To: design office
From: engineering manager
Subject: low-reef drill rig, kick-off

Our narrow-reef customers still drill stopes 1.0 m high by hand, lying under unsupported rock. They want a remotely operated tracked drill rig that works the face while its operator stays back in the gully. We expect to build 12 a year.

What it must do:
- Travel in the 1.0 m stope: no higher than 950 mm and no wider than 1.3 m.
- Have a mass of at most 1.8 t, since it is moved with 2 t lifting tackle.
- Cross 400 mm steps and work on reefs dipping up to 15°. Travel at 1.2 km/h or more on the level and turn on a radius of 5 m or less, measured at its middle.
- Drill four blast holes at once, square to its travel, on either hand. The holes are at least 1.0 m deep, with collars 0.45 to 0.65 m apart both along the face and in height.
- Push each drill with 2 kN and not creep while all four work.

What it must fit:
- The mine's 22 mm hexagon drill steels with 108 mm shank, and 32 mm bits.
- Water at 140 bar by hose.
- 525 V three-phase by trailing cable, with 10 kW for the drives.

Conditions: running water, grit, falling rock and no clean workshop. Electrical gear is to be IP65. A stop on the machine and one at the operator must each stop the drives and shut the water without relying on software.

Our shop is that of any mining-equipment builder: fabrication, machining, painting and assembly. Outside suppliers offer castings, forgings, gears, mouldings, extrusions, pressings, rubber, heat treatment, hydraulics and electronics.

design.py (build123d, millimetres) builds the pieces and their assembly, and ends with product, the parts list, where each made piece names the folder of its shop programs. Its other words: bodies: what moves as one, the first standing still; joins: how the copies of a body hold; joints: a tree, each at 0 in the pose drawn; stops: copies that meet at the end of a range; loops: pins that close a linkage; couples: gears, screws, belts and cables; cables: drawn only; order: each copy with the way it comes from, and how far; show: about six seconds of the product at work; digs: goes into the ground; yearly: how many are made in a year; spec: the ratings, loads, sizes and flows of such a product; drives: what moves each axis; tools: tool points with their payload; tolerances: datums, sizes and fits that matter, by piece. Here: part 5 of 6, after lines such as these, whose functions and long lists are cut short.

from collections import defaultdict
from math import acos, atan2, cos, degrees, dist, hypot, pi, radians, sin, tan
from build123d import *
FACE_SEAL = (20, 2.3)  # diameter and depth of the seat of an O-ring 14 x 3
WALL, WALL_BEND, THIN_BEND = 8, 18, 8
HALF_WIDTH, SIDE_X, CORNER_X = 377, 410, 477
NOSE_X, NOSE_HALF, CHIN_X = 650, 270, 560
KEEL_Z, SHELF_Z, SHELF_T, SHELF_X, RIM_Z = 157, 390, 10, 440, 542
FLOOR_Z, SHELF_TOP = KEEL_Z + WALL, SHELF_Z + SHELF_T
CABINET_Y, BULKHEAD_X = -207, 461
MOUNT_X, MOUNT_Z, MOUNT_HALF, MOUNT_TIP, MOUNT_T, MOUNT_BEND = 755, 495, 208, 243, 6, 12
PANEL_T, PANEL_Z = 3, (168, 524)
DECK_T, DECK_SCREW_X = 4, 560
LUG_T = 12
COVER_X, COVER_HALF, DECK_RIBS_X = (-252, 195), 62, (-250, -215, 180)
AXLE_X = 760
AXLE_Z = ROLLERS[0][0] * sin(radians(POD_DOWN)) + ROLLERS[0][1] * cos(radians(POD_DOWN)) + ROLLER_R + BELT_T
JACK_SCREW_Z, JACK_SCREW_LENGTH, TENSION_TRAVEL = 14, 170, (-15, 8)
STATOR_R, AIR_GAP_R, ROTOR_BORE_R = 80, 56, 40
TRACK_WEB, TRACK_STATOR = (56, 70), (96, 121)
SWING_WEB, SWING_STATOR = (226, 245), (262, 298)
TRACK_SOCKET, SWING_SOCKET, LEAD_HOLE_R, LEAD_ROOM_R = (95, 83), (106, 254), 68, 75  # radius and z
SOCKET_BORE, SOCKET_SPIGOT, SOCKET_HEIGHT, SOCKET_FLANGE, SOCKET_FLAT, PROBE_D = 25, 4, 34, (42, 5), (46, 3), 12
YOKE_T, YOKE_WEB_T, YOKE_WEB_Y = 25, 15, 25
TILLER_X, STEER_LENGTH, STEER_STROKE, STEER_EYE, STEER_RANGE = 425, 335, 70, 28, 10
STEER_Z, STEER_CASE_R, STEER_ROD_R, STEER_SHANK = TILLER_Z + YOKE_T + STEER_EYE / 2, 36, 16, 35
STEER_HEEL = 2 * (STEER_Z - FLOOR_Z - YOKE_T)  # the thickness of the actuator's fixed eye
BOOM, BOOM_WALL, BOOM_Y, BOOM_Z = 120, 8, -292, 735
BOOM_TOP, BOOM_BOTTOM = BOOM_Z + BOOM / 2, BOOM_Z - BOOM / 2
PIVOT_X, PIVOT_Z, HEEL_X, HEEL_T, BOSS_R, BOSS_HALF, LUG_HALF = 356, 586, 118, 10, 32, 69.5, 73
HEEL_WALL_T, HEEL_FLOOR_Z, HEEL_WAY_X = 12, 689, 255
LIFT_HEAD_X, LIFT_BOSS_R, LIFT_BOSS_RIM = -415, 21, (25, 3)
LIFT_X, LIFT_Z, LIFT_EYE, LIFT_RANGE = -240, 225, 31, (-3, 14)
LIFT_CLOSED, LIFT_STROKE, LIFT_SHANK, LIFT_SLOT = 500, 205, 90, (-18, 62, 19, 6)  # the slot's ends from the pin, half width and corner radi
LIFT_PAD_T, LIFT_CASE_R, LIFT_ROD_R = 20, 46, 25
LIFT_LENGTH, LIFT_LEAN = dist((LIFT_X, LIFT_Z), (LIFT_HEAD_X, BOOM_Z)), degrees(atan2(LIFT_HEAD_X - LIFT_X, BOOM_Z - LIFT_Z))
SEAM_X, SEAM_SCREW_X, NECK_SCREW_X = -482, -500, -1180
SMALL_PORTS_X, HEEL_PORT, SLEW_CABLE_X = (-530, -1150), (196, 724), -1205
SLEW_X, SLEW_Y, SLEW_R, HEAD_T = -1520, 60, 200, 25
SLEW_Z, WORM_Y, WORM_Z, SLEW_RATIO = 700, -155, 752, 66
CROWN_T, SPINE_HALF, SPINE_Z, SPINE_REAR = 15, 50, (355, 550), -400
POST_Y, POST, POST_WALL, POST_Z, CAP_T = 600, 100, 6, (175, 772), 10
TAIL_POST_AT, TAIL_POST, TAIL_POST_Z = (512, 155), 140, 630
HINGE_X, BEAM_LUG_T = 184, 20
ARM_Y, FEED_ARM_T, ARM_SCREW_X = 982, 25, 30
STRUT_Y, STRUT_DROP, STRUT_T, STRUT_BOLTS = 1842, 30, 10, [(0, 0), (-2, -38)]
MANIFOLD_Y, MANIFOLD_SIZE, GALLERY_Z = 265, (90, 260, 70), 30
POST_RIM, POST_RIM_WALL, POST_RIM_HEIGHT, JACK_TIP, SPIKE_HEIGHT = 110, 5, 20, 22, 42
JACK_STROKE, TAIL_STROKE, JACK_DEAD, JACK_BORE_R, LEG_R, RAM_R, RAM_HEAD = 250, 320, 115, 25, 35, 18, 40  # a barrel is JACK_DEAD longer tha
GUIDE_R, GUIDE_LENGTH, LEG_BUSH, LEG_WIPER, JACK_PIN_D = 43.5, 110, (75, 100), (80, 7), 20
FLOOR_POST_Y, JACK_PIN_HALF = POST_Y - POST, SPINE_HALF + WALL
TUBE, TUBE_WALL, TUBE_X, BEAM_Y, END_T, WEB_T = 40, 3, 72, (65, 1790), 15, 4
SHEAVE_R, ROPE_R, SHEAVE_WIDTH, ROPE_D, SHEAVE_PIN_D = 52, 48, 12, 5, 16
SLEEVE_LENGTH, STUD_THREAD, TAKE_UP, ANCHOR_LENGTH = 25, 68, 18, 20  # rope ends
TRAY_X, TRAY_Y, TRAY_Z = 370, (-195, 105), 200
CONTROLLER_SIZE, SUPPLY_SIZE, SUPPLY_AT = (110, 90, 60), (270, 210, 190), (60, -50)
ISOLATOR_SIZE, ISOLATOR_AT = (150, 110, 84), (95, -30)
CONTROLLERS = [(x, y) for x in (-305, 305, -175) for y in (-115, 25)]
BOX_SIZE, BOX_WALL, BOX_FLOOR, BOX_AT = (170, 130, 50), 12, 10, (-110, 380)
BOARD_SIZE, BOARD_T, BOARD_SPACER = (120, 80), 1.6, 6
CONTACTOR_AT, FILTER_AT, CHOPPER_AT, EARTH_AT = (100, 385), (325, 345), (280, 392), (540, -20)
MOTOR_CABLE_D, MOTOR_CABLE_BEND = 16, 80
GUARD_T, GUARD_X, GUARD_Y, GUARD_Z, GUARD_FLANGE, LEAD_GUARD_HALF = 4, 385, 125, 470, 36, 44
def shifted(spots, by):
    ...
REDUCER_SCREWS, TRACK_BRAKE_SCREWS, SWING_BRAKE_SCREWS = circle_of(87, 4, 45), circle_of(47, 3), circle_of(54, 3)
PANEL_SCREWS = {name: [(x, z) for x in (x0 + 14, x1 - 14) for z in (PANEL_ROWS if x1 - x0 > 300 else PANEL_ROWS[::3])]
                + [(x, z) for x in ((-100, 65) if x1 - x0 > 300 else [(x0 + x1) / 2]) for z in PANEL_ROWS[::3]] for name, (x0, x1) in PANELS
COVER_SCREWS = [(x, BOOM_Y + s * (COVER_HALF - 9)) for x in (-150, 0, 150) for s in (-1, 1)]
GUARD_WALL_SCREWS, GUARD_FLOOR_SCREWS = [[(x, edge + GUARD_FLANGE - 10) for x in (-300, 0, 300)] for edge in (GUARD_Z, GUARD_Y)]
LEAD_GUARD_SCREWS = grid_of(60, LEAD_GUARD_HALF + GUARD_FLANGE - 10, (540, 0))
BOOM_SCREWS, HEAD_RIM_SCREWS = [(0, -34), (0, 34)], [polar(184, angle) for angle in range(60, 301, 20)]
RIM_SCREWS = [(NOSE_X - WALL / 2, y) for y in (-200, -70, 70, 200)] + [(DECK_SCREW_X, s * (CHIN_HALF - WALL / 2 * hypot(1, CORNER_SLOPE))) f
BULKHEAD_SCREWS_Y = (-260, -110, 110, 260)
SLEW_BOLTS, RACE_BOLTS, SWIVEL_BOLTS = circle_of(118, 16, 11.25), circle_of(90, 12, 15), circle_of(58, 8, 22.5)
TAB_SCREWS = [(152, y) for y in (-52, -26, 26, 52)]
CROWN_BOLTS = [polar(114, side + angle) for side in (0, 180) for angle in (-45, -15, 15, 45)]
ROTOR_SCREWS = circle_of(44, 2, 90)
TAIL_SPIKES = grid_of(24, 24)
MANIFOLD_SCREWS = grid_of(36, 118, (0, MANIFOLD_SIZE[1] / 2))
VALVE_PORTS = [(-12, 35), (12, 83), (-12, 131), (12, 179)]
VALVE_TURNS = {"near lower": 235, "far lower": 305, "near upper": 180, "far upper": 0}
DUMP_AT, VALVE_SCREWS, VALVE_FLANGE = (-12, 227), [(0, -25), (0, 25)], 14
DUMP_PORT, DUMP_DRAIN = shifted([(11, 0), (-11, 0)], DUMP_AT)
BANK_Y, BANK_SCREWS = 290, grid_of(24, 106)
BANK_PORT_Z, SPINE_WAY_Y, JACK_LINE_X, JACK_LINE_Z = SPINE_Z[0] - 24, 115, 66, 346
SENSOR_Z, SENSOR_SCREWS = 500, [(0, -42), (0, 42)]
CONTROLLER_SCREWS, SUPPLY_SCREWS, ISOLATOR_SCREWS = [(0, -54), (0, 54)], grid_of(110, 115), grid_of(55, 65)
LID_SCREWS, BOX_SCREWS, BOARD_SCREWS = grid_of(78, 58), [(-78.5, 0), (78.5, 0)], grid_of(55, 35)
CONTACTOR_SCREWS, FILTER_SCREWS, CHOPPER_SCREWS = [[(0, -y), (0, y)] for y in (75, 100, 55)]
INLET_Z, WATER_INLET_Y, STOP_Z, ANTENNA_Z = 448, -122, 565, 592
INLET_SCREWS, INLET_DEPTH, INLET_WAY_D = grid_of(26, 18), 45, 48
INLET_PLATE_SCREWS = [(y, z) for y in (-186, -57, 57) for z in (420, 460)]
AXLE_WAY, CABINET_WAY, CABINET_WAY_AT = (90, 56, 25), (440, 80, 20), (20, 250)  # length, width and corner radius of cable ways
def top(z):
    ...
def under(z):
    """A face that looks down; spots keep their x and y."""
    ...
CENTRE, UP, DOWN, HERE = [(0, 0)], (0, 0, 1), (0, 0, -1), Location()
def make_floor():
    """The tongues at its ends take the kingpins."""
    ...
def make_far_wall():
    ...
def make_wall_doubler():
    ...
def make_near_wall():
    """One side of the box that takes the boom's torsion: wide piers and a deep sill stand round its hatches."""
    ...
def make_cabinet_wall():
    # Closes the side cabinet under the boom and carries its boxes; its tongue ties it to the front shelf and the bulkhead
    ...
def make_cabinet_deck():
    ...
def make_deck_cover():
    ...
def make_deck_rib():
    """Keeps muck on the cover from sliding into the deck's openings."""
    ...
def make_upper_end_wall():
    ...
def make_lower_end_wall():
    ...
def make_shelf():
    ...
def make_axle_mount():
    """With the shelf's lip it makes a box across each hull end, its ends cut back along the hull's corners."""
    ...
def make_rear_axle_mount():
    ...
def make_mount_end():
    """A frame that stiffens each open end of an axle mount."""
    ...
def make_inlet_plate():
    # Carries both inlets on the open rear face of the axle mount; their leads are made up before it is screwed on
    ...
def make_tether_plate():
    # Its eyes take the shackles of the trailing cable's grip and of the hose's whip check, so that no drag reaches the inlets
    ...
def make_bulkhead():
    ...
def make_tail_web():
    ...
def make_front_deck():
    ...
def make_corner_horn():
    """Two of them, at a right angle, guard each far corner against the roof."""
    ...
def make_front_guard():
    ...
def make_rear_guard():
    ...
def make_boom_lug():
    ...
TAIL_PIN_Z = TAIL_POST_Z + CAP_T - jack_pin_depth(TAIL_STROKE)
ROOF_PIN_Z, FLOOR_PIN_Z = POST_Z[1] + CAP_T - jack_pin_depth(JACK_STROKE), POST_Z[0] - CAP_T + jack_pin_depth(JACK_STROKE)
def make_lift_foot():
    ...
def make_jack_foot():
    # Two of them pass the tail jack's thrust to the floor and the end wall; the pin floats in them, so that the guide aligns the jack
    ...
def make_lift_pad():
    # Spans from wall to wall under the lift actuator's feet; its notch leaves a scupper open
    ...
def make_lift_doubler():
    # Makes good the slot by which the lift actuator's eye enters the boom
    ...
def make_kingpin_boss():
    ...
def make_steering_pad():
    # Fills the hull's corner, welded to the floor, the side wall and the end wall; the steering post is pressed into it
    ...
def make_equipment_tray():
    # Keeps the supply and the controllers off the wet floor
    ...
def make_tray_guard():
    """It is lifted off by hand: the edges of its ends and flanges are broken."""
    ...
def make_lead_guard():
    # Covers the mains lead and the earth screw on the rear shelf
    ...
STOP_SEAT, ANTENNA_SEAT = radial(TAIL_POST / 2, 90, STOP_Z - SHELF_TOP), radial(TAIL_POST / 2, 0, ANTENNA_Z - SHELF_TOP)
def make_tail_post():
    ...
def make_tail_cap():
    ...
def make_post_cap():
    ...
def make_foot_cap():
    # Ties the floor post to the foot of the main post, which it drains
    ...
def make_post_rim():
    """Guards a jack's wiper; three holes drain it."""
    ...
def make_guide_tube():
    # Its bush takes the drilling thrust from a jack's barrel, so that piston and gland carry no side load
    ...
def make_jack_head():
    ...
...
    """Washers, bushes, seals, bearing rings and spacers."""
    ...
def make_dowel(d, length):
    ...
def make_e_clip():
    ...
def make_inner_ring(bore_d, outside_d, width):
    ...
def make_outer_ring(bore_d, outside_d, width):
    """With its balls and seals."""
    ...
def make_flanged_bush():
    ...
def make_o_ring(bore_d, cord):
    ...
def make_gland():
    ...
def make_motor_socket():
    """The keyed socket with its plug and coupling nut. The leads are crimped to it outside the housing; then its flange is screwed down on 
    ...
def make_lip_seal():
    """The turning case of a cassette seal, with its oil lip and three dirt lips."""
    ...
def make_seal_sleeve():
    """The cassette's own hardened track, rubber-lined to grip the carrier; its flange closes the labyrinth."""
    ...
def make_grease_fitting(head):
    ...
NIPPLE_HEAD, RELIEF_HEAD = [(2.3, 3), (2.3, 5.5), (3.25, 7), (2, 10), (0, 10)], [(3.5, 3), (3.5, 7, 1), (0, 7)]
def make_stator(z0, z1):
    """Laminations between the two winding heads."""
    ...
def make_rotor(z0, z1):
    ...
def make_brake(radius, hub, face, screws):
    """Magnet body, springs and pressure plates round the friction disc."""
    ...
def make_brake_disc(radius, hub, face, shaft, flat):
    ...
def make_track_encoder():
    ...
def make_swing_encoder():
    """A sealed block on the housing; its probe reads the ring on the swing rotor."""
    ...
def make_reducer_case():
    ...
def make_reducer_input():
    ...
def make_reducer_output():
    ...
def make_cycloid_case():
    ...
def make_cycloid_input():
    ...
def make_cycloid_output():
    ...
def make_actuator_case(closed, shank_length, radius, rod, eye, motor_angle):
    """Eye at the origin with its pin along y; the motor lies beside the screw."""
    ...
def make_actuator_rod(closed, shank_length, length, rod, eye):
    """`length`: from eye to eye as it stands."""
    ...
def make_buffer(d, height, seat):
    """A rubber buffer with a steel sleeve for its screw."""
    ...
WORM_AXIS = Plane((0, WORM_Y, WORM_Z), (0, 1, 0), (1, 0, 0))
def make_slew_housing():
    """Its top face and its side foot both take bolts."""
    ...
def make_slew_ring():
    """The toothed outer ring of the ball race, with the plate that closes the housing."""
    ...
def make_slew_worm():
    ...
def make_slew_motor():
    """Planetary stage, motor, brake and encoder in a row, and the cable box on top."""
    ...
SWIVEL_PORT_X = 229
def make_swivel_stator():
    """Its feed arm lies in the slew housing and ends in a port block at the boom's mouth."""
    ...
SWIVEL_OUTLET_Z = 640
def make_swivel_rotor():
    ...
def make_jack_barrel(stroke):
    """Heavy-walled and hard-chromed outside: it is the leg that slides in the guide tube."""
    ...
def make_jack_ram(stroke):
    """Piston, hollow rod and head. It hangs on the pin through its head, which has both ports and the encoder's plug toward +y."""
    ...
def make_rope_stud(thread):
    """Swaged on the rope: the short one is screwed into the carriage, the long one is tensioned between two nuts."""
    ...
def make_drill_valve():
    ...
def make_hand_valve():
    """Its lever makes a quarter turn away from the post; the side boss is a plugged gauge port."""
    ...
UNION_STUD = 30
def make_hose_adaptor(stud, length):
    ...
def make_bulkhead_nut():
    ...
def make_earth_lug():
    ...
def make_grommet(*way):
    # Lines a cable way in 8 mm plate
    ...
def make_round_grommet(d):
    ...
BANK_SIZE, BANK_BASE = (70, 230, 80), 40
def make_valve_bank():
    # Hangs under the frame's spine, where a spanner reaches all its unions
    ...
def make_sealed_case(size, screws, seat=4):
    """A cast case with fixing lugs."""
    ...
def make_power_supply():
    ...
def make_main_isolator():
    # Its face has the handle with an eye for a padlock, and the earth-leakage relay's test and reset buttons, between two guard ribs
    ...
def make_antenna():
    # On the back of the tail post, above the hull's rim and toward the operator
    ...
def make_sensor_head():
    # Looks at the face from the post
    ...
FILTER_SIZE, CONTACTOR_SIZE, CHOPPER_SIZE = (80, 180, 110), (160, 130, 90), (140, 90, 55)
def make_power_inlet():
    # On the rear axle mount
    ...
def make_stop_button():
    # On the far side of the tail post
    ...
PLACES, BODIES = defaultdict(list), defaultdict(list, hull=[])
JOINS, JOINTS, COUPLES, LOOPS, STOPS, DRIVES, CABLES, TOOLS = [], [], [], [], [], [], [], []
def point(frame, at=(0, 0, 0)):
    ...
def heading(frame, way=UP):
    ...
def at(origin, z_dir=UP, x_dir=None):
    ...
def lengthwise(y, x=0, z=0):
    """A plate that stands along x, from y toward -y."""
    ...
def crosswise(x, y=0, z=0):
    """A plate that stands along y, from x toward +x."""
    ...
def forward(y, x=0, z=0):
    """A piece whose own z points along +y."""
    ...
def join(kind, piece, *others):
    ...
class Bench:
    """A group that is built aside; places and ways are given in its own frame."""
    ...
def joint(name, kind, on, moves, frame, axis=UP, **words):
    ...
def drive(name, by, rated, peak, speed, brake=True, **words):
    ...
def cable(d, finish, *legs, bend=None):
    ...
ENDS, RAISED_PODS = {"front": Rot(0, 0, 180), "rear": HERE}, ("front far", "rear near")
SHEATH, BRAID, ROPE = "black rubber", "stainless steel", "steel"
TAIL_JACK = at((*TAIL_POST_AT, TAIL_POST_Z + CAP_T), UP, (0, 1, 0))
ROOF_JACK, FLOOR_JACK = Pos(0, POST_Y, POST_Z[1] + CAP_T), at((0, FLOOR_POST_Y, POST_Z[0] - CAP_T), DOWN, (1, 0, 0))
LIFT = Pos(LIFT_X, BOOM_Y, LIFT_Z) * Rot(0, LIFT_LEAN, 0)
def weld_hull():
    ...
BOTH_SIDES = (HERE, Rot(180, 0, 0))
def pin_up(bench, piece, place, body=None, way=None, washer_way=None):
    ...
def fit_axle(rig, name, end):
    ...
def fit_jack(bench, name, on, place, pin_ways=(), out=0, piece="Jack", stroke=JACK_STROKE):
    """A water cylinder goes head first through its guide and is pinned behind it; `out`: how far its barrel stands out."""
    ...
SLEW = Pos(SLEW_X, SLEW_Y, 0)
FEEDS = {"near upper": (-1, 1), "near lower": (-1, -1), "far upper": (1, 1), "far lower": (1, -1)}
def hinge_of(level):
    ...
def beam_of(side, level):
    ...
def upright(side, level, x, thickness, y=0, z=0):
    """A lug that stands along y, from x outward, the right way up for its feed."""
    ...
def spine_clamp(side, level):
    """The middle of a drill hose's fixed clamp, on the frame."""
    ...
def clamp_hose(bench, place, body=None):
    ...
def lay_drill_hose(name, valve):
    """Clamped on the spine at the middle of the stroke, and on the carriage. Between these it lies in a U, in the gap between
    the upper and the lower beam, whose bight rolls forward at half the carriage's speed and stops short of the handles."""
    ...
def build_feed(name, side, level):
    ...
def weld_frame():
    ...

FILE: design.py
def build_boom():
    boom = Bench("boom", "boom")
    axis, slope = Pos(0, BOOM_Y, BOOM_Z), Pos(HEEL_X, BOOM_Y, HEEL_FLOOR_Z) * Rot(0, HEEL_SLOPE, 0)
    sole = boom.put("Crank flange", axis * Pos(0, 0, BOOM_WALL - BOOM))
    webs = [boom.weld(piece, axis, UP, sole) for piece in ("Near crank web", "Far crank web")]
    crank = dict(zip(ALL_ROUND, (boom.weld("Crank flange", axis, UP, *webs), webs[0], sole, webs[1])))
    for roll, plate in crank.items():
        boom.weld("Splice plate", axis * boom_face(SEAM_SCREW_X, roll).location * Pos(0, 0, -BOOM_WALL - WALL), (1, 0, 0), plate)
    root = boom.weld("Boom root", axis, (1, 0, 0), *crank.values())
    wall = boom.weld("Heel wall", axis * crosswise(HEEL_X - HEEL_WALL_T), (1, 0, 0), root)
    lid = boom.weld("Heel top", lengthwise(BOOM_Y), (1, 0, 0), wall)
    far = boom.weld("Heel side", lengthwise(BOOM_Y + BOOM / 2), (0, 1, 0), wall, lid)
    floor = boom.weld("Heel floor", slope, (0, -1, 0), far, wall)
    near = boom.weld("Heel side", lengthwise(BOOM_Y - BOOM / 2 + HEEL_T), (0, -1, 0), wall, lid, floor)
    pivot = lengthwise(BOOM_Y, PIVOT_X, PIVOT_Z)
    boss = boom.weld("Boom boss", pivot, (0, -1, 0), near, far, floor)
    for s, cheek in ((-1, near), (1, far)):
        boom.weld("Port cover", at((HEEL_PORT[0], BOOM_Y + s * BOOM / 2, HEEL_PORT[1]), (0, s, 0), (1, 0, 0)), None, cheek)
    for x in SMALL_PORTS_X:
        for roll in NEAR_AND_TOP:
            boom.weld("Small port cover", axis * boom_face(x, roll).location, None, crank[roll])
    for side in (lengthwise, forward):
        boom.weld("Lift boss", side(BOOM_Y, LIFT_HEAD_X, BOOM_Z), None, root)
    boom.weld("Lift doubler", Pos(LIFT_HEAD_X, BOOM_Y, BOOM_BOTTOM - LUG_T), DOWN, root)
    head = boom.weld("Head plate", SLEW * Pos(0, 0, BOOM_TOP), UP, crank[0])
    for roll, web in zip((180, 0), webs):
        boom.weld("Neck cheek", SLEW * Pos(0, 0, BOOM_TOP - NECK_HEIGHT / 2) * Rot(roll, 0, 0), DOWN, head, web)
    for x, rolls in ((SEAM_SCREW_X, ALL_ROUND), (NECK_SCREW_X, ALL_ROUND[:3])):
        for roll in rolls:
            boom.screws("Button screw M6x16", boom_face(x, roll), BOOM_SCREWS, place=axis)
    join("glue", floor, boom.put("Axle grommet", slope * Pos(HEEL_WAY_AT, 0) * Rot(180, 0, 0), travel=60))
    join("glue", webs[0], boom.put("Boom grommet", lengthwise(SLEW_Y - BOOM / 2, SLEW_CABLE_X, WORM_Z), travel=30))
    for flip in BOTH_SIDES:
        join("press", boss, boom.put("Flanged bush", pivot * flip * Pos(0, 0, BOSS_HALF - YOKE_T + 1)))

    slew = Bench("slew drive", "boom", SLEW)
    _, ring = slew.unit([("Slew housing", "boom"), ("Slew ring", "frame")])
    worm, motor = slew.copy("Slew worm", WORM_AXIS.location, "slew worm"), slew.copy("Slew motor", WORM_AXIS.location, "boom")
    slew.steps[0]["put"] += [worm, motor]
    slew.unit([("Swivel stator", "boom"), ("Swivel rotor", "frame")])
    boom.take(slew, DOWN)
    face = BOOM_TOP + HEAD_T
    boom.screws("Painted screw M16x50", NECK_FACE.offset(NECK_GRIP), NECK_BOLTS, place=SLEW, way=[(110, 0, 0), (0, 0, 300)])
    boom.screws("Painted screw M12x30", top(face - 11), SLEW_BOLTS, place=SLEW)
    boom.screws("Painted screw M8x30", top(face - 9), RACE_BOLTS + TAB_SCREWS, place=SLEW)
    boom.screws("Painted screw M6x30", top(face - 6), HEAD_RIM_SCREWS, place=SLEW)
    boom.screws("Swivel bolt M8x35", top(face), SWIVEL_BOLTS, place=SLEW)
    joint("slew", "hinge", "boom", "frame", SLEW * Pos(0, 0, WORM_Z), range=[-5, 185])
    joint("slew worm", "hinge", "boom", "slew worm", SLEW * WORM_AXIS.location)
    COUPLES.append({"follows": "slew worm", "drive": "slew", "ratio": SLEW_RATIO, "between": [worm, ring], "unit": True})
    drive("slew", [motor, worm], 2300, 4000, 6)

    frame = weld_frame()
    join("glue", "Spine floor-1", frame.put("Axle grommet", at((0, SPINE_WAY_Y, SPINE_Z[0]), DOWN, (0, 1, 0)), travel=40))
    bank = at((0, BANK_Y, SPINE_Z[0]), DOWN, (1, 0, 0))
    frame.put("Valve bank", bank)
    frame.screws("Cap screw M8x50", top(BANK_BASE), BANK_SCREWS, place=bank)
    block = Pos(0, MANIFOLD_Y, DECK_Z)
    frame.put("Manifold", block)
    frame.screws("Cap screw M8x60", top(MANIFOLD_SIZE[2] - 18), MANIFOLD_SCREWS, place=block)
    frame.put("Hose adaptor", block * lengthwise(0, 0, GALLERY_Z), travel=30)
    face = block * Pos(0, 0, MANIFOLD_SIZE[2])
    for port in (*VALVE_PORTS, DUMP_PORT, DUMP_DRAIN):
        frame.put("Face O ring", face * Pos(*port, -FACE_SEAL[1] / 2), travel=20)
    frame.put("Hand valve", face * Pos(*DUMP_AT))
    frame.screws("Cap screw M6x25", top(VALVE_FLANGE), shifted(VALVE_SCREWS, DUMP_AT), place=face)
    for (name, turn), port in zip(VALVE_TURNS.items(), VALVE_PORTS):
        valve, (side, level) = face * Pos(*port) * Rot(0, 0, turn), FEEDS[name]
        frame.put("Drill valve", valve)
        frame.screws("Cap screw M6x25", top(VALVE_FLANGE), VALVE_SCREWS, place=valve)
        lay_drill_hose(name, valve)
        x, y, z = side * 20, SPINE_WAY_Y - 5 * level, BANK_PORT_Z - 5 * level
        to_coil = [point(face, (side * out, along, 36 + 8 * level)) for out, along in ((50, 0), (50, port[1] - 8), (30, port[1] - 4))]
        cable(4, SHEATH, ("frame", SLEW, (x, BANK_Y - BANK_SIZE[1] / 2, z), (x, y, z), (x, y, 640 + 8 * level), *to_coil))
    sensor = at((0, POST_Y + POST / 2, SENSOR_Z), (0, 1, 0), (-1, 0, 0))
    frame.put("Sensor head", sensor)
    frame.screws("Cap screw M6x10", top(4), SENSOR_SCREWS, place=sensor)
    boom.take(frame, DOWN)
    boom.screws("Cap screw M12x35", under(CROWN_Z), CROWN_BOLTS, "frame", SLEW)
    boom.screws("Cap screw M6x25", under(CROWN_Z), ROTOR_SCREWS, "frame", SLEW)

    for name, place, out in (("roof jack", ROOF_JACK, 0), ("floor jack", FLOOR_JACK, POST_Z[0] - CAP_T - JACK_TIP - SPIKE_HEIGHT)):
        boom.put("Spike", fit_jack(boom, name, "frame", SLEW * place, out=out), travel=40, body=name)
    for name, (side, level) in FEEDS.items():
        beam, hinge = SLEW * beam_of(side, level), SLEW * hinge_of(level)
        boom.take(build_feed(name, side, level), (side, 0, 0))
        boom.screws("Cap screw M10x20", top(-TUBE), [(s * ARM_SCREW_X, ARM_Y) for s in (-1, 1)], "frame", beam)
        outer = hinge * at((side * (HINGE_X + BEAM_LUG_T), 0, 0), (side, 0, 0))
        boom.put("Washer M20", outer, travel=40, body="frame")
        boom.screws("Hinge bolt M20x55", top(WASHER[20][2]), body="frame", place=outer)
        boom.put("Nut M20", hinge * at((side * (HINGE_X - LUG_T), 0, 0), (-side, 0, 0)), travel=30, body="frame")
        clamp_hose(boom, SLEW * spine_clamp(side, level), "frame")
    for side in (-1, 1):
        boom.put("Nose strut", SLEW * upright(side, 1, HINGE_X + LUG_T, STRUT_T), (side, 0, 0), body="frame")
        for y, z in strut_eyes(-1) + strut_eyes(1):
            outer = SLEW * at((side * (HINGE_X + LUG_T + STRUT_T), y, z), (side, 0, 0))
            boom.put("Washer M12", outer, travel=40, body="frame")
            boom.screws("Hex bolt M12x40", top(WASHER[12][2]), body="frame", place=outer)
            boom.put("Nut M12", SLEW * at((side * HINGE_X, y, z), (-side, 0, 0)), travel=20, body="frame")
    return boom


def fit_boom(rig):
    by = rig.unit([("Lift actuator", "lift case"), ("Lift actuator rod", "lift rod")], LIFT, UP, 500)
    pin_up(rig, "Lift pin", LIFT * forward(-LIFT_PIN_LENGTH / 2 - 0.25), None, [(0, 200, 0), (0, 0, 600)], [(0, -22, 0), (90, 0, 110), (0, -150, 0)])
    joint("lift", "hinge", "hull", "boom", Pos(PIVOT_X, BOOM_Y, PIVOT_Z), (0, 1, 0), range=list(LIFT_RANGE))
    fit_electrics(rig)
    rig.take(build_boom(), heading(LIFT), 1000)
    pin_up(rig, "Boom pin", lengthwise(BOOM_Y + BOOM_PIN_LENGTH / 2 + 0.25, PIVOT_X, PIVOT_Z))
    pin_up(rig, "Lift cross pin", LIFT * lengthwise(CROSS_PIN_LENGTH / 2 + 0.25, 0, LIFT_LENGTH), "boom")
    joint("lift case", "hinge", "hull", "lift case", LIFT, (0, 1, 0))
    joint("lift rod", "slide", "lift case", "lift rod", LIFT * Pos(0, 0, 350), range=[round(LIFT_CLOSED + out - LIFT_LENGTH) for out in (0, LIFT_STROKE)])
    LOOPS.append({"between": ["lift rod", "boom"], "at": point(LIFT, (0, 0, LIFT_LENGTH)), "axis": (0, 1, 0)})
    drive("lift", by, 26000, 27000, 2)  # its "brake" is the self-locking screw


def fit_tail_jack(rig):
    ways = [(0, 2 * JACK_PIN_HALF + 1, 0), (-130, 0, 0), (0, 0, 500)], [(0, -22, 0), (0, 0, 140), (-150, 0, 0), (0, 0, 400)]
    tip = fit_jack(rig, "tail jack", "hull", TAIL_JACK, ways, piece="Tail jack", stroke=TAIL_STROKE)
    rig.put("Jack head", tip, body="tail jack")
    rig.screws("Cap screw M12x30", top(15), body="tail jack", place=tip)
    for spot in TAIL_SPIKES:
        rig.put("Spike", tip * Pos(*spot, 15), travel=40, body="tail jack")


def fit_electrics(rig):
    join("glue", "Cabinet wall-1", rig.put("Cabinet grommet", lengthwise(CABINET_Y - WALL, *CABINET_WAY_AT), travel=40))
    for piece, (x, z), screws in (("Contactor box", CONTACTOR_AT, CONTACTOR_SCREWS), ("Water filter and valves", FILTER_AT, FILTER_SCREWS)):
        place = lengthwise(CABINET_Y - WALL, x, z)
        rig.put(piece, place)
        rig.screws("Cap screw M6x10", top(4), screws, place=place)
    box = lengthwise(CABINET_Y - WALL, *BOX_AT)
    control = Bench("control box", "hull", box)
    control.put("Control box")
    for x in BOX_GLANDS_X:
        control.put("Cable gland", lengthwise(-BOX_SIZE[1] / 2, x, BOX_GLAND_Z), travel=30)
    for spot in BOARD_SCREWS:
        control.put("Board spacer", Pos(*spot, BOX_FLOOR), travel=60)
    control.put("Control board", Pos(0, 0, BOX_FLOOR + BOARD_SPACER))
    control.screws("Cap screw M3x12", top(BOARD_TOP), BOARD_SCREWS)
    rig.take(control, (0, -1, 0))
    rig.screws("Cap screw M6x20", under(-WALL), BOX_SCREWS, place=box)
    rig.put("Box gasket", box * Pos(0, 0, BOX_SIZE[2] - REBATE_DEPTH))
    rig.put("Box lid", box * Pos(0, 0, BOX_SIZE[2]))
    rig.screws("Cap screw M4x16", top(BOX_SIZE[2] + LID_T), LID_SCREWS, place=box)
    for piece, spot, screws in [("Power supply", SUPPLY_AT, SUPPLY_SCREWS), *[("Motor controller", spot, CONTROLLER_SCREWS) for spot in CONTROLLERS]]:
        rig.put(piece, Pos(*spot, TRAY_Z))
        rig.screws("Cap screw M6x10", top(TRAY_Z + 4), shifted(screws, spot))
    isolator = Pos(*ISOLATOR_AT, TRAY_Z + SUPPLY_SIZE[2])
    rig.put("Main isolator", isolator)
    rig.screws("Cap screw M6x12", top(4), ISOLATOR_SCREWS, place=isolator)
    chopper = forward(CABINET_Y, *CHOPPER_AT)
    rig.put("Brake chopper", chopper, [(0, 100, 0), (0, 0, 400)])
    rig.screws("Cap screw M6x10", top(4), CHOPPER_SCREWS, place=chopper, travel=200)
    inlets = Bench("inlets", "hull", crosswise(MOUNT_X))
    inlets.put("Inlet plate")
    inlets.put("Power inlet", Pos(0, INLET_Z, MOUNT_T))
    inlets.screws("Cap screw M5x12", top(MOUNT_T + 4), shifted(INLET_SCREWS, (0, INLET_Z)))
    inlets.put("Water inlet", Pos(WATER_INLET_Y, INLET_Z, MOUNT_T))
    inlets.put("Bulkhead nut", Pos(WATER_INLET_Y, INLET_Z, -10), DOWN, 40)
    rig.take(inlets, (1, 0, 0))
    rig.screws("Button screw M6x16", top(MOUNT_T), INLET_PLATE_SCREWS, place=inlets.frame)
    rig.put("Earth lug", Pos(*EARTH_AT, SHELF_TOP) * Rot(0, 0, -90), travel=200)
    rig.put("Toothed washer", Pos(*EARTH_AT, SHELF_TOP + 2), travel=200)
    rig.screws("Earth screw M8x12", top(SHELF_TOP + 2.8), [EARTH_AT])
    rig.put("Lead guard", crosswise(0), UP)
    rig.screws("Cap screw M6x12", top(SHELF_TOP + GUARD_T), LEAD_GUARD_SCREWS)
    rig.put("Tray guard", crosswise(0), UP, 600)
    rig.screws("Cap screw M6x12", top(FLOOR_Z + GUARD_T), GUARD_FLOOR_SCREWS)
    rig.screws("Cap screw M6x12", under(-GUARD_T), GUARD_WALL_SCREWS, place=lengthwise(CABINET_Y))
    cover = Bench("deck cover", "hull", Pos(0, 0, RIM_Z))
    sheet = cover.put("Deck cover")
    for x in DECK_RIBS_X:
        cover.weld("Deck rib", crosswise(x, BOOM_Y, DECK_T), UP, sheet)
    rig.take(cover, UP)
    rig.screws("Button screw M6x10", top(RIM_Z + DECK_T), COVER_SCREWS)
    for piece, seat in (("Emergency stop button", STOP_SEAT), ("Antenna", ANTENNA_SEAT)):
        place = Pos(*TAIL_POST_AT, SHELF_TOP) * seat.location
        rig.put(piece, place, UP)
        rig.screws("Cap screw M6x10", top(4), SENSOR_SCREWS, place=place, travel=200)
    rig.put("Front deck", ENDS["front"] * Pos(0, 0, RIM_Z), [(0, 0, 10), (-250, 0, 0), (0, 0, 300)])
    rig.screws("Button screw M4x10", top(RIM_Z + DECK_T), RIM_SCREWS + [(BULKHEAD_X + WALL / 2, y) for y in BULKHEAD_SCREWS_Y], place=ENDS["front"])


def build_rig():
    rig = Bench("rig", "hull")
    rig.take(weld_hull(), UP)
    rig.steps = rig.steps[0]["steps"]
    for y in (0, WATER_INLET_Y):
        join("glue", "Upper end wall-2", rig.put("Inlet grommet", at((NOSE_X - WALL, y, INLET_Z), (-1, 0, 0)), [(-12, 0, 0), (0, 0, 200)]))
    for name, end in ENDS.items():
        fit_axle(rig, name, end)
    fit_tail_jack(rig)
    fit_boom(rig)
    for name, spots in PANEL_SCREWS.items():
        place = lengthwise(-HALF_WIDTH)
        rig.put(name, place, travel=100)
        rig.screws("Button screw M6x10", top(PANEL_T), spots, place=place)
    return rig.steps


def lay_harness():
    # Cables and hoses
    # Most of their plugs, crimped ends and ties are not drawn
    def fixed(d, *corners, finish=SHEATH):
        cable(d, finish, ("hull", HERE, *corners), bend=3.3 * d)

    def on_lid(x, y, z):
        """Down onto a controller's socket."""
        return (x, y, z), (x, y, TRAY_Z + CONTROLLER_SIZE[2])

    def from_contactor(x, y, z):
        return (x, y, CONTACTOR_AT[1] - CONTACTOR_SIZE[1] / 2), (x, y, z)

    def from_board(k, down_to):
        """From a plug on the board, out through gland k."""
        x, floor = BOX_AT[0] + BOX_GLANDS_X[k], CABINET_Y - WALL
        return (x, floor - BOARD_TOP, BOX_AT[1] - PLUG_ROW), (x, floor - BOX_GLAND_Z, BOX_AT[1] - 45), (x, floor - BOX_GLAND_Z, down_to)

    supply_side, (post_x, post_y) = SUPPLY_AT[1] - SUPPLY_SIZE[1] / 2, TAIL_POST_AT
    filter_front, filter_back = FILTER_AT[0] - FILTER_SIZE[0] / 2, FILTER_AT[0] + FILTER_SIZE[0] / 2

    # Motors and actuators. Steering draws a swing motor's cable 44 in and out of the hull: a high arch takes that up on the near side, a cross leg on the far side
    for (name, end), e in zip(ENDS.items(), (-1, 1)):
        for s, (r, z), *slack, socket in ((-1, TRACK_SOCKET, (540, -80, 258), (460, -82, 345), (340, -85, 345)),
                                          (-1, SWING_SOCKET, (530, -240, 250), (450, -205, 372), (340, -130, 372)),
                                          (1, TRACK_SOCKET, (540, 80, 258), (465, 40, 345), (340, 25, 345)),
                                          (1, SWING_SOCKET, (535, 242, 258), (450, 245, 350), (445, 80, 355), (295, 58, 355))):
            cable(MOTOR_CABLE_D, SHEATH, (f"{name} axle", HERE, (e * (AXLE_X - r + SOCKET_FLAT[1] - SOCKET_HEIGHT), s * z, AXLE_Z), (e * 600, s * z, AXLE_Z)),
                  ("hull", HERE, *[(e * x, *rest) for x, *rest in (*slack, *on_lid(*socket))]), bend=MOTOR_CABLE_BEND)
        to_controller = [(180, -105, 420), *on_lid(-140, -150, 390)] if e > 0 else [(-370, -20, 400), *on_lid(-200, -95, 400)]
        cable(9, SHEATH, (f"{name} steering case", end, (TILLER_X, 214 - STEER_LENGTH, 278), (TILLER_X, -25, 278)), ("hull", HERE, *to_controller))
    motor = 2 - 2 * LIFT_CASE_R
    cable(12, SHEATH, ("lift case", LIFT, (motor + 30, 30, 130), (-25, 62, 120)), ("hull", HERE, (-165, -240, 268), (-170, -90, 320), *on_lid(-175, -10, 290)), bend=38)

    # Mains through the isolator, and earth; then 48 V and 24 V to the contactor box, and a fused pair to each controller and to the brake chopper
    inlet = MOUNT_X + MOUNT_T - INLET_DEPTH
    (x, y), half, lid = ISOLATOR_AT, ISOLATOR_SIZE[0] / 2, TRAY_Z + SUPPLY_SIZE[2]
    fixed(18, (inlet, 0, INLET_Z), (380, 0, INLET_Z), (260, y, lid + 45), (x + half, y, lid + 45))
    fixed(18, (x - half, y, lid + 62), (x - half - 65, y, lid + 62), (x - half - 65, y, lid))
    fixed(6, (inlet, -14, INLET_Z), (575, -14, INLET_Z), (EARTH_AT[0] + 19, EARTH_AT[1], SHELF_TOP + 2), finish="#9fc214 plastic")
    for d, x, y, z in ((16, 125, -280, 235), (16, 145, -280, 235), (7, 112, -240, 265)):
        fixed(d, *from_contactor(x, y, z), (x, supply_side, z))
    fixed(16, *from_contactor(30, -265, 270), (-80, -195, 240), (-220, -180, 285), *on_lid(-305, -105, 370))
    fixed(16, *from_contactor(45, -245, 265), (-70, -180, 260), (-195, -80, 295), *on_lid(-300, -10, 335))
    fixed(16, *from_contactor(170, -290, 260), (200, -225, 265), *on_lid(265, -85, 355))
    fixed(16, *from_contactor(170, -245, 220), (215, -155, 260), (235, -75, 320), *on_lid(260, -10, 310))
    fixed(12, *from_contactor(90, -270, 240), (-10, -168, 232), (-80, -168, 225), (CONTROLLERS[4][0] + CONTROLLER_SIZE[0] / 2, -140, 225))
    fixed(14, *from_contactor(60, -235, 275), (-15, -190, 265), (-80, -165, 290), (-115, -70, 325), *on_lid(-130, -10, 290))
    fixed(9, *from_contactor(80, -250, 270), (80, -180, 270), (80, -180, CHOPPER_AT[1]), (CHOPPER_AT[0] - CHOPPER_SIZE[0] / 2, -180, CHOPPER_AT[1]))

    # CAN from the board through the six controllers, and to the radio receiver; valves, 24 V, the stop button, the isolator's release and the antenna's coaxial lead
    fixed(5, *from_board(0, 270), (-150, -185, 280), *on_lid(-150, -145, 300))
    for start, end, z in (((-135, -85), (-265, -145), 300), ((-265, -85), (-265, -5), 300), ((-265, 55), (-150, 35), 300), ((-130, 60), (260, 60), 285), ((320, 5), (320, -145), 300)):
        fixed(5, *on_lid(*start, z)[::-1], *on_lid(*end, z))
    fixed(6, *from_board(2, 180), (300, -246, 180), (300, -246, FILTER_AT[1] - FILTER_SIZE[1] / 2))
    fixed(5, *from_board(1, 240), *from_contactor(35, -280, 290)[::-1])
    fixed(8, *from_board(3, 250), *from_contactor(30, -295, 260)[::-1])
    from_stop = [(post_x, post_y + TAIL_POST / 2, STOP_Z), (post_x, post_y + 50, STOP_Z)]
    from_antenna = [(post_x + TAIL_POST / 2, post_y, ANTENNA_Z), (post_x + 52, post_y, ANTENNA_Z), (post_x + 48, post_y - 42, 540), (post_x, post_y - 50, 460)]
    relay = CONTACTOR_AT[0] + CONTACTOR_SIZE[0] / 2
    fixed(5, *from_stop, (post_x, post_y + 50, 382), (392, post_y + 50, 382), (392, 100, 382), (240, 95, 348), (205, 0, 348), (205, -160, 330), (225, -180, 250), (225, -250, 250), (215, -250, 345), (relay, -250, 345))
    fixed(5, *from_contactor(ISOLATOR_AT[0], -235, 275), *[(ISOLATOR_AT[0], supply_side - 10, z) for z in (275, lid + 40)], (ISOLATOR_AT[0], ISOLATOR_AT[1] - ISOLATOR_SIZE[1] / 2, lid + 40))
    fixed(5, *from_antenna, (post_x, post_y - 50, 380), (535, -290, 380), (465, -345, 380), (230, -345, 365), (230, -275, 365), (relay, -275, 365))

    # Water to the filter, round the supply's cooling plate and to the tail jack, whose encoder is a CAN node on controller 4
    fixed(28, (MOUNT_X + MOUNT_T - UNION_STUD, WATER_INLET_Y, INLET_Z), (560, WATER_INLET_Y, INLET_Z), (450, -275, 425), (filter_back, -275, 415), finish=BRAID)
    fixed(10, (filter_front, -230, 270), (270, -230, 270), (230, -230, 260), (180, -170, 260), (180, supply_side, 260), finish=BRAID)
    fixed(10, (filter_front, -300, 275), (230, -300, 270), (110, -330, 200), (60, -220, 222), (60, supply_side, 222), finish=BRAID)
    ports = [(k, d, finish, LEG_R - 1 - 3 * abs(k)) for k, d, finish in ((-1, 6, BRAID), (0, 4, SHEATH), (1, 6, BRAID))]  # in a jack's head, 14 apart
    high, drop = SHELF_Z + 3, 405  # the hoses run along the shelf's edge, over the motor cables' slack
    starts = [[(filter_back, -240, high), (426, -240, high), (426, 90, high), (drop, post_y - 14, high)], [*on_lid(345, 5, 285)[::-1], (385, 5, 285), (drop - 12, post_y, 285)],
              [(filter_back, -255, high), (434, -255, high), (434, 118, high), (drop, post_y + 14, high)]]
    for (k, d, finish, face), start in zip(ports, starts):
        x, y, _ = start[-1]
        fixed(d, *start, (x, y, TAIL_PIN_Z), (post_x - face, y, TAIL_PIN_Z), finish=finish)

    # Through the boom: water, CAN with the drill frame's 24 V from the contactor box, and the slew motor's cable
    port = SLEW_X + SWIVEL_PORT_X

    def through_boom(d, finish, start, x, dy, dz, lane, *finish_at):
        """`lane`: where it passes over a lift boss, beside the actuator's eye."""
        z, crest = BOOM_Z + dz, BOOM_Z + LIFT_BOSS_R + d / 2 + 1.5
        over = [(LIFT_HEAD_X + s * along, BOOM_Y + y, height) for s in (1, -1) for along, y, height in ((170, dy, z), (20, lane, crest))[::s]]
        bends = [(corner[0], BOOM_Y + corner[1], z) for corner in crank_line(dy)[1:3]]
        cable(d, finish, ("hull", HERE, *start), ("boom", HERE, (x, BOOM_Y + dy, z), *over, *bends, *finish_at))

    through_boom(28, BRAID, [(FILTER_AT[0] - 20, BOOM_Y + 8, FILTER_AT[1] + FILTER_SIZE[1] / 2), (FILTER_AT[0] - 20, BOOM_Y + 8, 480)], 222, 8, 0, 29, (port, SLEW_Y + 8, BOOM_Z))
    through_boom(10, SHEATH, [(CONTACTOR_AT[0] + CONTACTOR_SIZE[0] / 2, -290, 420), (245, -300, 420), (245, -307, 540)], 240, -16, -8, -36, (port, SLEW_Y - 16, BOOM_Z - 8))
    through_boom(10, SHEATH, [*on_lid(-145, -10, 295)[::-1], (-135, -85, 315), (-115, -210, 275), (-95, -345, 235), (262, -345, 235), (262, -307, 540)], 262, -16, WORM_Z - BOOM_Z, -23,
                 (SLEW_CABLE_X, SLEW_Y - 10, WORM_Z), (SLEW_CABLE_X, SLEW_Y + WORM_Y + 42, WORM_Z))

    def on_frame(d, finish, *corners):
        cable(d, finish, ("frame", SLEW, *corners))

    rear, front, z = BANK_Y - BANK_SIZE[1] / 2, BANK_Y + BANK_SIZE[1] / 2, BANK_PORT_Z
    on_frame(24, BRAID, (0, 35, 657), (0, 85, 657), (0, 175, DECK_Z + GALLERY_Z), (0, MANIFOLD_Y - 40, DECK_Z + GALLERY_Z))
    on_frame(12, BRAID, (0, -10, SWIVEL_OUTLET_Z), (0, -10, 520), (0, SPINE_WAY_Y - 25, 420), (0, SPINE_WAY_Y - 25, z - 8), (0, rear, z - 8))
    on_frame(9, SHEATH, (0, 15, SWIVEL_OUTLET_Z), (0, 15, 550), (-8, SPINE_WAY_Y, 450), (-8, SPINE_WAY_Y, z + 6), (-8, rear, z + 6))
    lane, ahead = JACK_LINE_X, POST_Y + POST / 2
    on_frame(5, SHEATH, (35, ahead + 22, SENSOR_Z - 20), (lane, ahead + 22, SENSOR_Z - 20), (lane, POST_Y, 455), (lane, POST_REAR, 455), (lane, POST_REAR, JACK_LINE_Z + 12),
             (lane, front + 28, z + 18), (28, front + 28, z + 18), (28, front, z + 18))
    for k, d, finish, face in ports:
        x, turn, low = 14 * k, ahead + 40 - 10 * k, z + 9 * k
        on_arm = [(lane + 4 - 8 * k, y, JACK_LINE_Z) for y in (turn, POST_Y)]  # side by side on the lower feed arm, under the drill hoses' loops
        on_frame(d, finish, (x, POST_Y + face, ROOF_PIN_Z), (x, turn, ROOF_PIN_Z), (x, turn, JACK_LINE_Z), *on_arm, (lane, front + 28, low), (14, front + 28, low), (14, front, low))
        on_frame(d, finish, (x, FLOOR_POST_Y - face, FLOOR_PIN_Z), (x, front, FLOOR_PIN_Z), (x, SPINE_WAY_Y + 20, 430), (x, SPINE_WAY_Y + 20, z + 14), (x, rear, z + 14))


ORDER = build_rig()
lay_harness()


def copies(piece, shape):
    return [place * shape for place in PLACES[piece]]

if __name__ == "__main__":
    assembly = Compound(children=[
        *copies("Floor", make_floor()),  # Floor
        *copies("Far wall", make_far_wall()),  # Far wall
        *copies("Wall doubler", make_wall_doubler()),  # Wall doubler
        *copies("Near wall", make_near_wall()),  # Near wall
        *copies("Lift pad", make_lift_pad()),  # Lift pad
        *copies("Lift foot", make_lift_foot()),  # Lift foot
        *copies("Equipment tray", make_equipment_tray()),  # Equipment tray
        *copies("Steering post", make_steering_post()),  # Steering post
        *copies("Steering pad", make_steering_pad()),  # Steering pad
        *copies("Cabinet wall", make_cabinet_wall()),  # Cabinet wall
        *copies("Cabinet deck", make_cabinet_deck()),  # Cabinet deck
        *copies("Boom lug", make_boom_lug()),  # Boom lug
        *copies("Lower end wall", make_lower_end_wall()),  # Lower end wall
        *copies("Shelf", make_shelf()),  # Shelf
        *copies("Kingpin boss", make_kingpin_boss()),  # Kingpin boss
        *copies("Upper end wall", make_upper_end_wall()),  # Upper end wall
        *copies("Axle mount", make_axle_mount()),  # Axle mount
        *copies("Rear axle mount", make_rear_axle_mount()),  # Rear axle mount
        *copies("Mount end", make_mount_end()),  # Mount end
        *copies("Tether plate", make_tether_plate()),  # Tether plate
        *copies("Bulkhead", make_bulkhead()),  # Bulkhead
        *copies("Corner horn", make_corner_horn()),  # Corner horn
        *copies("Front guard", make_front_guard()),  # Front guard
        *copies("Tail post", make_tail_post()),  # Tail post
        *copies("Tail cap", make_tail_cap()),  # Tail cap
        *copies("Guide tube", make_guide_tube()),  # Guide tube
        *copies("Post rim", make_post_rim()),  # Post rim
        *copies("Jack foot", make_jack_foot()),  # Jack foot
        *copies("Tail web", make_tail_web()),  # Tail web
        *copies("Rear guard", make_rear_guard()),  # Rear guard
        *copies("Axle sleeve", make_axle_sleeve()),  # Axle sleeve
        *copies("Yoke web", make_yoke_web()),  # Yoke web
        *copies("Yoke lug", make_yoke_lug()),  # Yoke lug
        *copies("Tiller", make_tiller()),  # Tiller
        *copies("Tiller pin", make_tiller_pin()),  # Tiller pin
        *copies("Flanged bush", make_flanged_bush()),  # Flanged bush
        *copies("Motor housing", make_motor_housing()),  # Motor housing
        *copies("Bearing 6005 inner ring", make_inner_ring(25, 47, 12)),  # Bearing 6005 inner ring
        *copies("Bearing 6005 outer ring", make_outer_ring(25, 47, 12)),  # Bearing 6005 outer ring
        *copies("Track shaft", make_track_shaft()),  # Track shaft
        *copies("Track rotor", make_rotor(*TRACK_STATOR)),  # Track rotor
        *copies("Track stator", make_stator(*TRACK_STATOR)),  # Track stator
        *copies("Track brake", make_brake(55, 16, TRACK_WEB[0], TRACK_BRAKE_SCREWS)),  # Track brake
        *copies("Track brake disc", make_brake_disc(55, 16, TRACK_WEB[0], 10, TRACK_FLATS[0][0])),  # Track brake disc
        *copies("Cap screw M6x35 with thread lock", make_cap_screw(6, 35)),  # Cap screw M6x35 with thread lock
        *copies("Track encoder", make_track_encoder()),  # Track encoder
        *copies("Track encoder magnet", make_ring(8.04, 24, 10, 15)),  # Track encoder magnet
        *copies("Cap screw M3x10 with thread lock", make_cap_screw(3, 10)),  # Cap screw M3x10 with thread lock
        *copies("Planetary reducer case", make_reducer_case()),  # Planetary reducer case
        *copies("Planetary reducer input", make_reducer_input()),  # Planetary reducer input
        *copies("Planetary reducer output", make_reducer_output()),  # Planetary reducer output
        *copies("Cap screw M6x20 with thread lock", make_cap_screw(6, 20)),  # Cap screw M6x20 with thread lock
        *copies("Swing housing", make_swing_housing()),  # Swing housing
        *copies("Bearing 6010 inner ring", make_inner_ring(50, 80, 16)),  # Bearing 6010 inner ring
        *copies("Bearing 6010 outer ring", make_outer_ring(50, 80, 16)),  # Bearing 6010 outer ring
        *copies("Swing shaft", make_swing_shaft()),  # Swing shaft
        *copies("Swing encoder ring", make_ring(2 * ROTOR_BORE_R, 100, 8, 250)),  # Swing encoder ring
        *copies("Swing rotor", make_rotor(*SWING_STATOR)),  # Swing rotor
        *copies("Swing stator", make_stator(*SWING_STATOR)),  # Swing stator
        *copies("Swing brake", make_brake(62, 28, SWING_WEB[0], SWING_BRAKE_SCREWS)),  # Swing brake
        *copies("Swing brake disc", make_brake_disc(62, 28, SWING_WEB[0], 22.5, SWING_FLATS[0][0])),  # Swing brake disc
        *copies("Cap screw M8x20 with thread lock", make_cap_screw(8, 20)),  # Cap screw M8x20 with thread lock
        *copies("Cycloidal reducer case", make_cycloid_case()),  # Cycloidal reducer case
        *copies("Cycloidal reducer input", make_cycloid_input()),  # Cycloidal reducer input
        *copies("Cycloidal reducer output", make_cycloid_output()),  # Cycloidal reducer output
        *copies("Cap screw M8x40 with thread lock", make_cap_screw(8, 40)),  # Cap screw M8x40 with thread lock
        *copies("Swing encoder", make_swing_encoder()),  # Swing encoder
        *copies("Probe O ring", make_o_ring(9, 1.5)),  # Probe O ring
        *copies("Housing dowel", make_dowel(10, 24)),  # Housing dowel
        *copies("Housing screw M8x25 with thread lock", make_cap_screw(8, 25)),  # Housing screw M8x25 with thread lock
        *copies("Spigot O ring", make_o_ring(170, 3)),  # Spigot O ring
        *copies("Cap screw M6x30 with thread lock", make_cap_screw(6, 30)),  # Cap screw M6x30 with thread lock
        *copies("Motor socket", make_motor_socket()),  # Motor socket
        *copies("Socket screw M4x12 with thread lock", make_cap_screw(4, 12)),  # Socket screw M4x12 with thread lock
        *copies("Quill", make_quill()),  # Quill
        *copies("Inner arm", make_inner_arm()),  # Inner arm
        *copies("Inner carrier", make_inner_carrier()),  # Inner carrier
        *copies("Wheel half", make_wheel_half()),  # Wheel half
        *copies("Bearing 61824 inner ring", make_inner_ring(120, 150, 16)),  # Bearing 61824 inner ring
        *copies("Bearing 61824 outer ring", make_outer_ring(120, 150, 16)),  # Bearing 61824 outer ring
        *copies("Lip seal", make_lip_seal()),  # Lip seal
        *copies("Seal sleeve", make_seal_sleeve()),  # Seal sleeve
        *copies("Bearing 6805 inner ring", make_inner_ring(25, 37, 7)),  # Bearing 6805 inner ring
        *copies("Bearing 6805 outer ring", make_outer_ring(25, 37, 7)),  # Bearing 6805 outer ring
        *copies("Sun gear", make_sun_gear()),  # Sun gear
        *copies("Planet pin", make_dowel(20, 50)),  # Planet pin
        *copies("Planet gear", make_planet_gear()),  # Planet gear
        *copies("Needle bearing", make_ring(20.04, 26, 20)),  # Needle bearing
        *copies("Carrier spacer", make_carrier_spacer()),  # Carrier spacer
        *copies("Ring gear", make_ring_gear()),  # Ring gear
        *copies("Cap screw M10x65 with thread lock", make_cap_screw(10, 65)),  # Cap screw M10x65 with thread lock
        *copies("Outer carrier", make_outer_carrier()),  # Outer carrier
        *copies("Grease nipple", make_grease_fitting(NIPPLE_HEAD)),  # Grease nipple
        *copies("Grease relief valve", make_grease_fitting(RELIEF_HEAD)),  # Grease relief valve
        *copies("Cap screw M10x80 with thread lock", make_cap_screw(10, 80)),  # Cap screw M10x80 with thread lock
        *copies("Nut M8", make_nut(8)),  # Nut M8
        *copies("Bogie plate", make_bogie_plate()),  # Bogie plate
        *copies("Inner block", make_inner_block()),  # Inner block
        *copies("Outer block", make_outer_block()),  # Outer block
        *copies("Hex bolt M10x170", make_hex_bolt(10, JACK_SCREW_LENGTH)),  # Hex bolt M10x170
        *copies("Nut M10", make_nut(10)),  # Nut M10
        *copies("Roller axle", make_roller_axle()),  # Roller axle
        *copies("Flat roller", make_flat_roller()),  # Flat roller
        *copies("Roller collar", make_roller_collar()),  # Roller collar
        *copies("Roller spacer", make_roller_spacer()),  # Roller spacer
        *copies("Bearing 6206 inner ring", make_inner_ring(30, 62, 16)),  # Bearing 6206 inner ring
        *copies("Bearing 6206 outer ring", make_outer_ring(30, 62, 16)),  # Bearing 6206 outer ring
        *copies("Roller washer", make_ring(13, 35, ROLLER_WASHER_T)),  # Roller washer
        *copies("Button screw M12x30 with thread lock", make_button_screw(12, 30)),  # Button screw M12x30 with thread lock
        *copies("Roller cap", make_roller_cap()),  # Roller cap
        *copies("Countersunk screw M4x12 with thread lock", make_countersunk_screw(4, 12)),  # Countersunk screw M4x12 with thread lock
        *copies("Cap screw M8x25 with thread lock", make_cap_screw(8, 25)),  # Cap screw M8x25 with thread lock
        *copies("Dished roller", make_dished_roller()),  # Dished roller
        *copies("Track belt", make_belt()),  # Track belt
        *copies("Idler", make_idler()),  # Idler
        *copies("Idler axle", make_idler_axle()),  # Idler axle
        *copies("Bearing 6205 inner ring", make_inner_ring(25, 52, 15)),  # Bearing 6205 inner ring
        *copies("Bearing 6205 outer ring", make_outer_ring(25, 52, 15)),  # Bearing 6205 outer ring
        *copies("Idler collar", make_idler_collar()),  # Idler collar
        *copies("Outer arm", make_outer_arm()),  # Outer arm
        *copies("Washer M12", make_ring(*WASHER[12])),  # Washer M12
        *copies("Cap screw M12x30 with thread lock", make_cap_screw(12, 30)),  # Cap screw M12x30 with thread lock
        *copies("Hub cap", make_hub_cap()),  # Hub cap
        *copies("Face O ring", make_o_ring(14, 3)),  # Face O ring
        *copies("Cap screw M10x25 with thread lock", make_cap_screw(10, 25)),  # Cap screw M10x25 with thread lock
        *copies("Countersunk screw M12x25 with thread lock", make_countersunk_screw(12, 25)),  # Countersunk screw M12x25 with thread lock
        *copies("Axle grommet", make_grommet(*AXLE_WAY)),  # Axle grommet
        *copies("Steering buffer", make_buffer(60, 24, 12)),  # Steering buffer
        *copies("Kingpin", make_kingpin()),  # Kingpin
        *copies("Pin washer", make_pin_washer()),  # Pin washer
        *copies("Cap screw M10x20 with thread lock", make_cap_screw(10, 20)),  # Cap screw M10x20 with thread lock
        *copies("Steering actuator", make_actuator_case(STEER_LENGTH - STEER_STROKE / 2, STEER_SHANK, STEER_CASE_R, STEER_ROD_R, STEER_HEEL, 90)),  # Steering actuator
        *copies("Steering actuator rod", make_actuator_rod(STEER_LENGTH - STEER_STROKE / 2, STEER_SHANK, STEER_LENGTH, STEER_ROD_R, STEER_EYE)),  # Steering actuator rod
        *copies("Lift actuator", make_actuator_case(LIFT_CLOSED, LIFT_SHANK, LIFT_CASE_R, LIFT_ROD_R, LIFT_EYE, 180)),  # Lift actuator
        *copies("Lift actuator rod", make_actuator_rod(LIFT_CLOSED, LIFT_SHANK, LIFT_LENGTH, LIFT_ROD_R, LIFT_EYE)),  # Lift actuator rod
        *copies("Lift pin", make_lift_pin()),  # Lift pin
        *copies("Lift cross pin", make_lift_cross_pin()),  # Lift cross pin
        *copies("Cabinet grommet", make_grommet(*CABINET_WAY)),  # Cabinet grommet
        *copies("Contactor box", make_sealed_case(CONTACTOR_SIZE, CONTACTOR_SCREWS)),  # Contactor box
        *copies("Cap screw M6x10 with thread lock", make_cap_screw(6, 10)),  # Cap screw M6x10 with thread lock
        *copies("Water filter and valves", make_sealed_case(FILTER_SIZE, FILTER_SCREWS)),  # Water filter and valves
        *copies("Control box", make_control_box()),  # Control box
        *copies("Cable gland", make_gland()),  # Cable gland
        *copies("Board spacer", make_ring(3.2, 6, BOARD_SPACER)),  # Board spacer
        *copies("Control board", make_control_board()),  # Control board
        *copies("Cap screw M3x12", make_cap_screw(3, 12)),  # Cap screw M3x12
        *copies("Box gasket", make_box_gasket()),  # Box gasket
        *copies("Box lid", make_box_lid()),  # Box lid
        *copies("Cap screw M4x16", make_cap_screw(4, 16)),  # Cap screw M4x16
        *copies("Power supply", make_power_supply()),  # Power supply
        *copies("Main isolator", make_main_isolator()),  # Main isolator
        *copies("Motor controller", make_sealed_case(CONTROLLER_SIZE, CONTROLLER_SCREWS)),  # Motor controller
        *copies("Brake chopper", make_sealed_case(CHOPPER_SIZE, CHOPPER_SCREWS)),  # Brake chopper
        *copies("Tray guard", make_tray_guard()),  # Tray guard
        *copies("Lead guard", make_lead_guard()),  # Lead guard
        *copies("Deck cover", make_deck_cover()),  # Deck cover
        *copies("Deck rib", make_deck_rib()),  # Deck rib
        *copies("Inlet plate", make_inlet_plate()),  # Inlet plate
        *copies("Inlet grommet", make_round_grommet(INLET_WAY_D)),  # Inlet grommet
        *copies("Cap screw M6x12 with thread lock", make_cap_screw(6, 12)),  # Cap screw M6x12 with thread lock
        *copies("Button screw M6x16 with thread lock", make_button_screw(6, 16)),  # Button screw M6x16 with thread lock
        *copies("Power inlet", make_power_inlet()),  # Power inlet
        *copies("Cap screw M5x12 with thread lock", make_cap_screw(5, 12)),  # Cap screw M5x12 with thread lock
        *copies("Water inlet", make_hose_adaptor(UNION_STUD, 26)),  # Water inlet
        *copies("Bulkhead nut", make_bulkhead_nut()),  # Bulkhead nut
        *copies("Earth lug", make_earth_lug()),  # Earth lug
        *copies("Toothed washer", make_ring(8.4, 15, 0.8)),  # Toothed washer
        *copies("Earth screw M8x12", make_cap_screw(8, 12)),  # Earth screw M8x12
        *copies("Emergency stop button", make_stop_button()),  # Emergency stop button
        *copies("Antenna", make_antenna()),  # Antenna
        *copies("Jack bush", make_ring(2 * LEG_R + 0.1, LEG_BUSH[0] + 0.04, LEG_BUSH[1])),  # Jack bush
        *copies("Jack wiper", make_ring(2 * LEG_R, *LEG_WIPER)),  # Jack wiper
        *copies("Tail jack barrel", make_jack_barrel(TAIL_STROKE)),  # Tail jack barrel
        *copies("Tail jack ram", make_jack_ram(TAIL_STROKE)),  # Tail jack ram
        *copies("Jack pin", make_jack_pin()),  # Jack pin
        *copies("Jack head", make_jack_head()),  # Jack head
        *copies("Spike", make_spike()),  # Spike
        *copies("Front deck", make_front_deck()),  # Front deck
        *copies("Button screw M4x10 with thread lock", make_button_screw(4, 10)),  # Button screw M4x10 with thread lock
        *copies("Crank flange", make_crank_flange()),  # Crank flange
        *copies("Near crank web", make_near_crank_web()),  # Near crank web
        *copies("Far crank web", make_far_crank_web()),  # Far crank web
        *copies("Splice plate", make_splice_plate()),  # Splice plate
        *copies("Boom root", make_boom_root()),  # Boom root
        *copies("Heel wall", make_heel_wall()),  # Heel wall
        *copies("Heel floor", make_heel_floor()),  # Heel floor
        *copies("Heel top", make_heel_top()),  # Heel top
        *copies("Heel side", make_heel_side()),  # Heel side
        *copies("Boom boss", make_boom_boss()),  # Boom boss
        *copies("Port cover", make_port_cover()),  # Port cover
        *copies("Small port cover", make_small_port_cover()),  # Small port cover
        *copies("Lift boss", make_lift_boss()),  # Lift boss
        *copies("Lift doubler", make_lift_doubler()),  # Lift doubler
        *copies("Head plate", make_head_plate()),  # Head plate
        *copies("Neck cheek", make_neck_cheek()),  # Neck cheek
        *copies("Boom grommet", make_round_grommet(20)),  # Boom grommet
        *copies("Slew housing", make_slew_housing()),  # Slew housing
        *copies("Slew ring", make_slew_ring()),  # Slew ring
        *copies("Slew worm", make_slew_worm()),  # Slew worm
        *copies("Slew motor", make_slew_motor()),  # Slew motor
        *copies("Swivel stator", make_swivel_stator()),  # Swivel stator
        *copies("Swivel rotor", make_swivel_rotor()),  # Swivel rotor
        *copies("Painted screw M12x30 with thread lock", make_cap_screw(12, 30)),  # Painted screw M12x30 with thread lock
        *copies("Painted screw M16x50 with thread lock", make_cap_screw(16, 50)),  # Painted screw M16x50 with thread lock
        *copies("Painted screw M8x30 with thread lock", make_cap_screw(8, 30)),  # Painted screw M8x30 with thread lock
        *copies("Painted screw M6x30 with thread lock", make_cap_screw(6, 30)),  # Painted screw M6x30 with thread lock
        *copies("Swivel bolt M8x35 with thread lock", make_hex_bolt(8, 35)),  # Swivel bolt M8x35 with thread lock
        *copies("Spine floor", make_spine_floor()),  # Spine floor
        *copies("Post", make_post()),  # Post
        *copies("Spine side", make_spine_side()),  # Spine side
        *copies("Rear plate", make_rear_plate()),  # Rear plate
        *copies("Hinge lug", make_hinge_lug()),  # Hinge lug
        *copies("Clamp bar", make_clamp_bar()),  # Clamp bar
        *copies("Crown plate", make_crown_plate()),  # Crown plate
        *copies("Valve deck", make_valve_deck()),  # Valve deck
        *copies("Post cap", make_post_cap()),  # Post cap
        *copies("Floor post", make_floor_post()),  # Floor post
        *copies("Foot cap", make_foot_cap()),  # Foot cap
        *copies("Feed arm", make_feed_arm()),  # Feed arm
        *copies("Valve bank", make_valve_bank()),  # Valve bank
        *copies("Cap screw M8x50 with thread lock", make_cap_screw(8, 50)),  # Cap screw M8x50 with thread lock
        *copies("Manifold", make_manifold()),  # Manifold
        *copies("Cap screw M8x60 with thread lock", make_cap_screw(8, 60)),  # Cap screw M8x60 with thread lock
        *copies("Hose adaptor", make_hose_adaptor(14, 40)),  # Hose adaptor
        *copies("Hand valve", make_hand_valve()),  # Hand valve
        *copies("Drill valve", make_drill_valve()),  # Drill valve
        *copies("Sensor head", make_sensor_head()),  # Sensor head
        *copies("Cap screw M12x35 with thread lock", make_cap_screw(12, 35)),  # Cap screw M12x35 with thread lock
        *copies("Cap screw M6x25 with thread lock", make_cap_screw(6, 25)),  # Cap screw M6x25 with thread lock
        *copies("Jack barrel", make_jack_barrel(JACK_STROKE)),  # Jack barrel
        *copies("Jack ram", make_jack_ram(JACK_STROKE)),  # Jack ram
        *copies("Beam web", make_beam_web()),  # Beam web
        *copies("Beam tube", make_beam_tube()),  # Beam tube
        *copies("Nut strip", make_nut_strip()),  # Nut strip
        *copies("End plate", make_end_plate()),  # End plate
        *copies("Nose plate", make_nose_plate()),  # Nose plate
        *copies("Nose hood", make_nose_hood()),  # Nose hood
        *copies("Beam lug", make_beam_lug()),  # Beam lug
        *copies("Strut lug", make_strut_lug()),  # Strut lug
        *copies("Handle", make_handle()),  # Handle
        *copies("Rope stud", make_rope_stud(STUD_THREAD)),  # Rope stud
        *copies("End fork", make_end_fork()),  # End fork
        *copies("Sheave", make_sheave()),  # Sheave
        *copies("Sheave bush", make_ring(16.04, 20.04, SHEAVE_WIDTH)),  # Sheave bush
        *copies("Sheave pin", make_sheave_pin()),  # Sheave pin
        *copies("E clip", make_e_clip()),  # E clip
        *copies("Cap screw M10x30 with thread lock", make_cap_screw(10, 30)),  # Cap screw M10x30 with thread lock
        *copies("Cylinder gland", make_cylinder_gland()),  # Cylinder gland
        *copies("O ring", make_o_ring(26, 3)),  # O ring
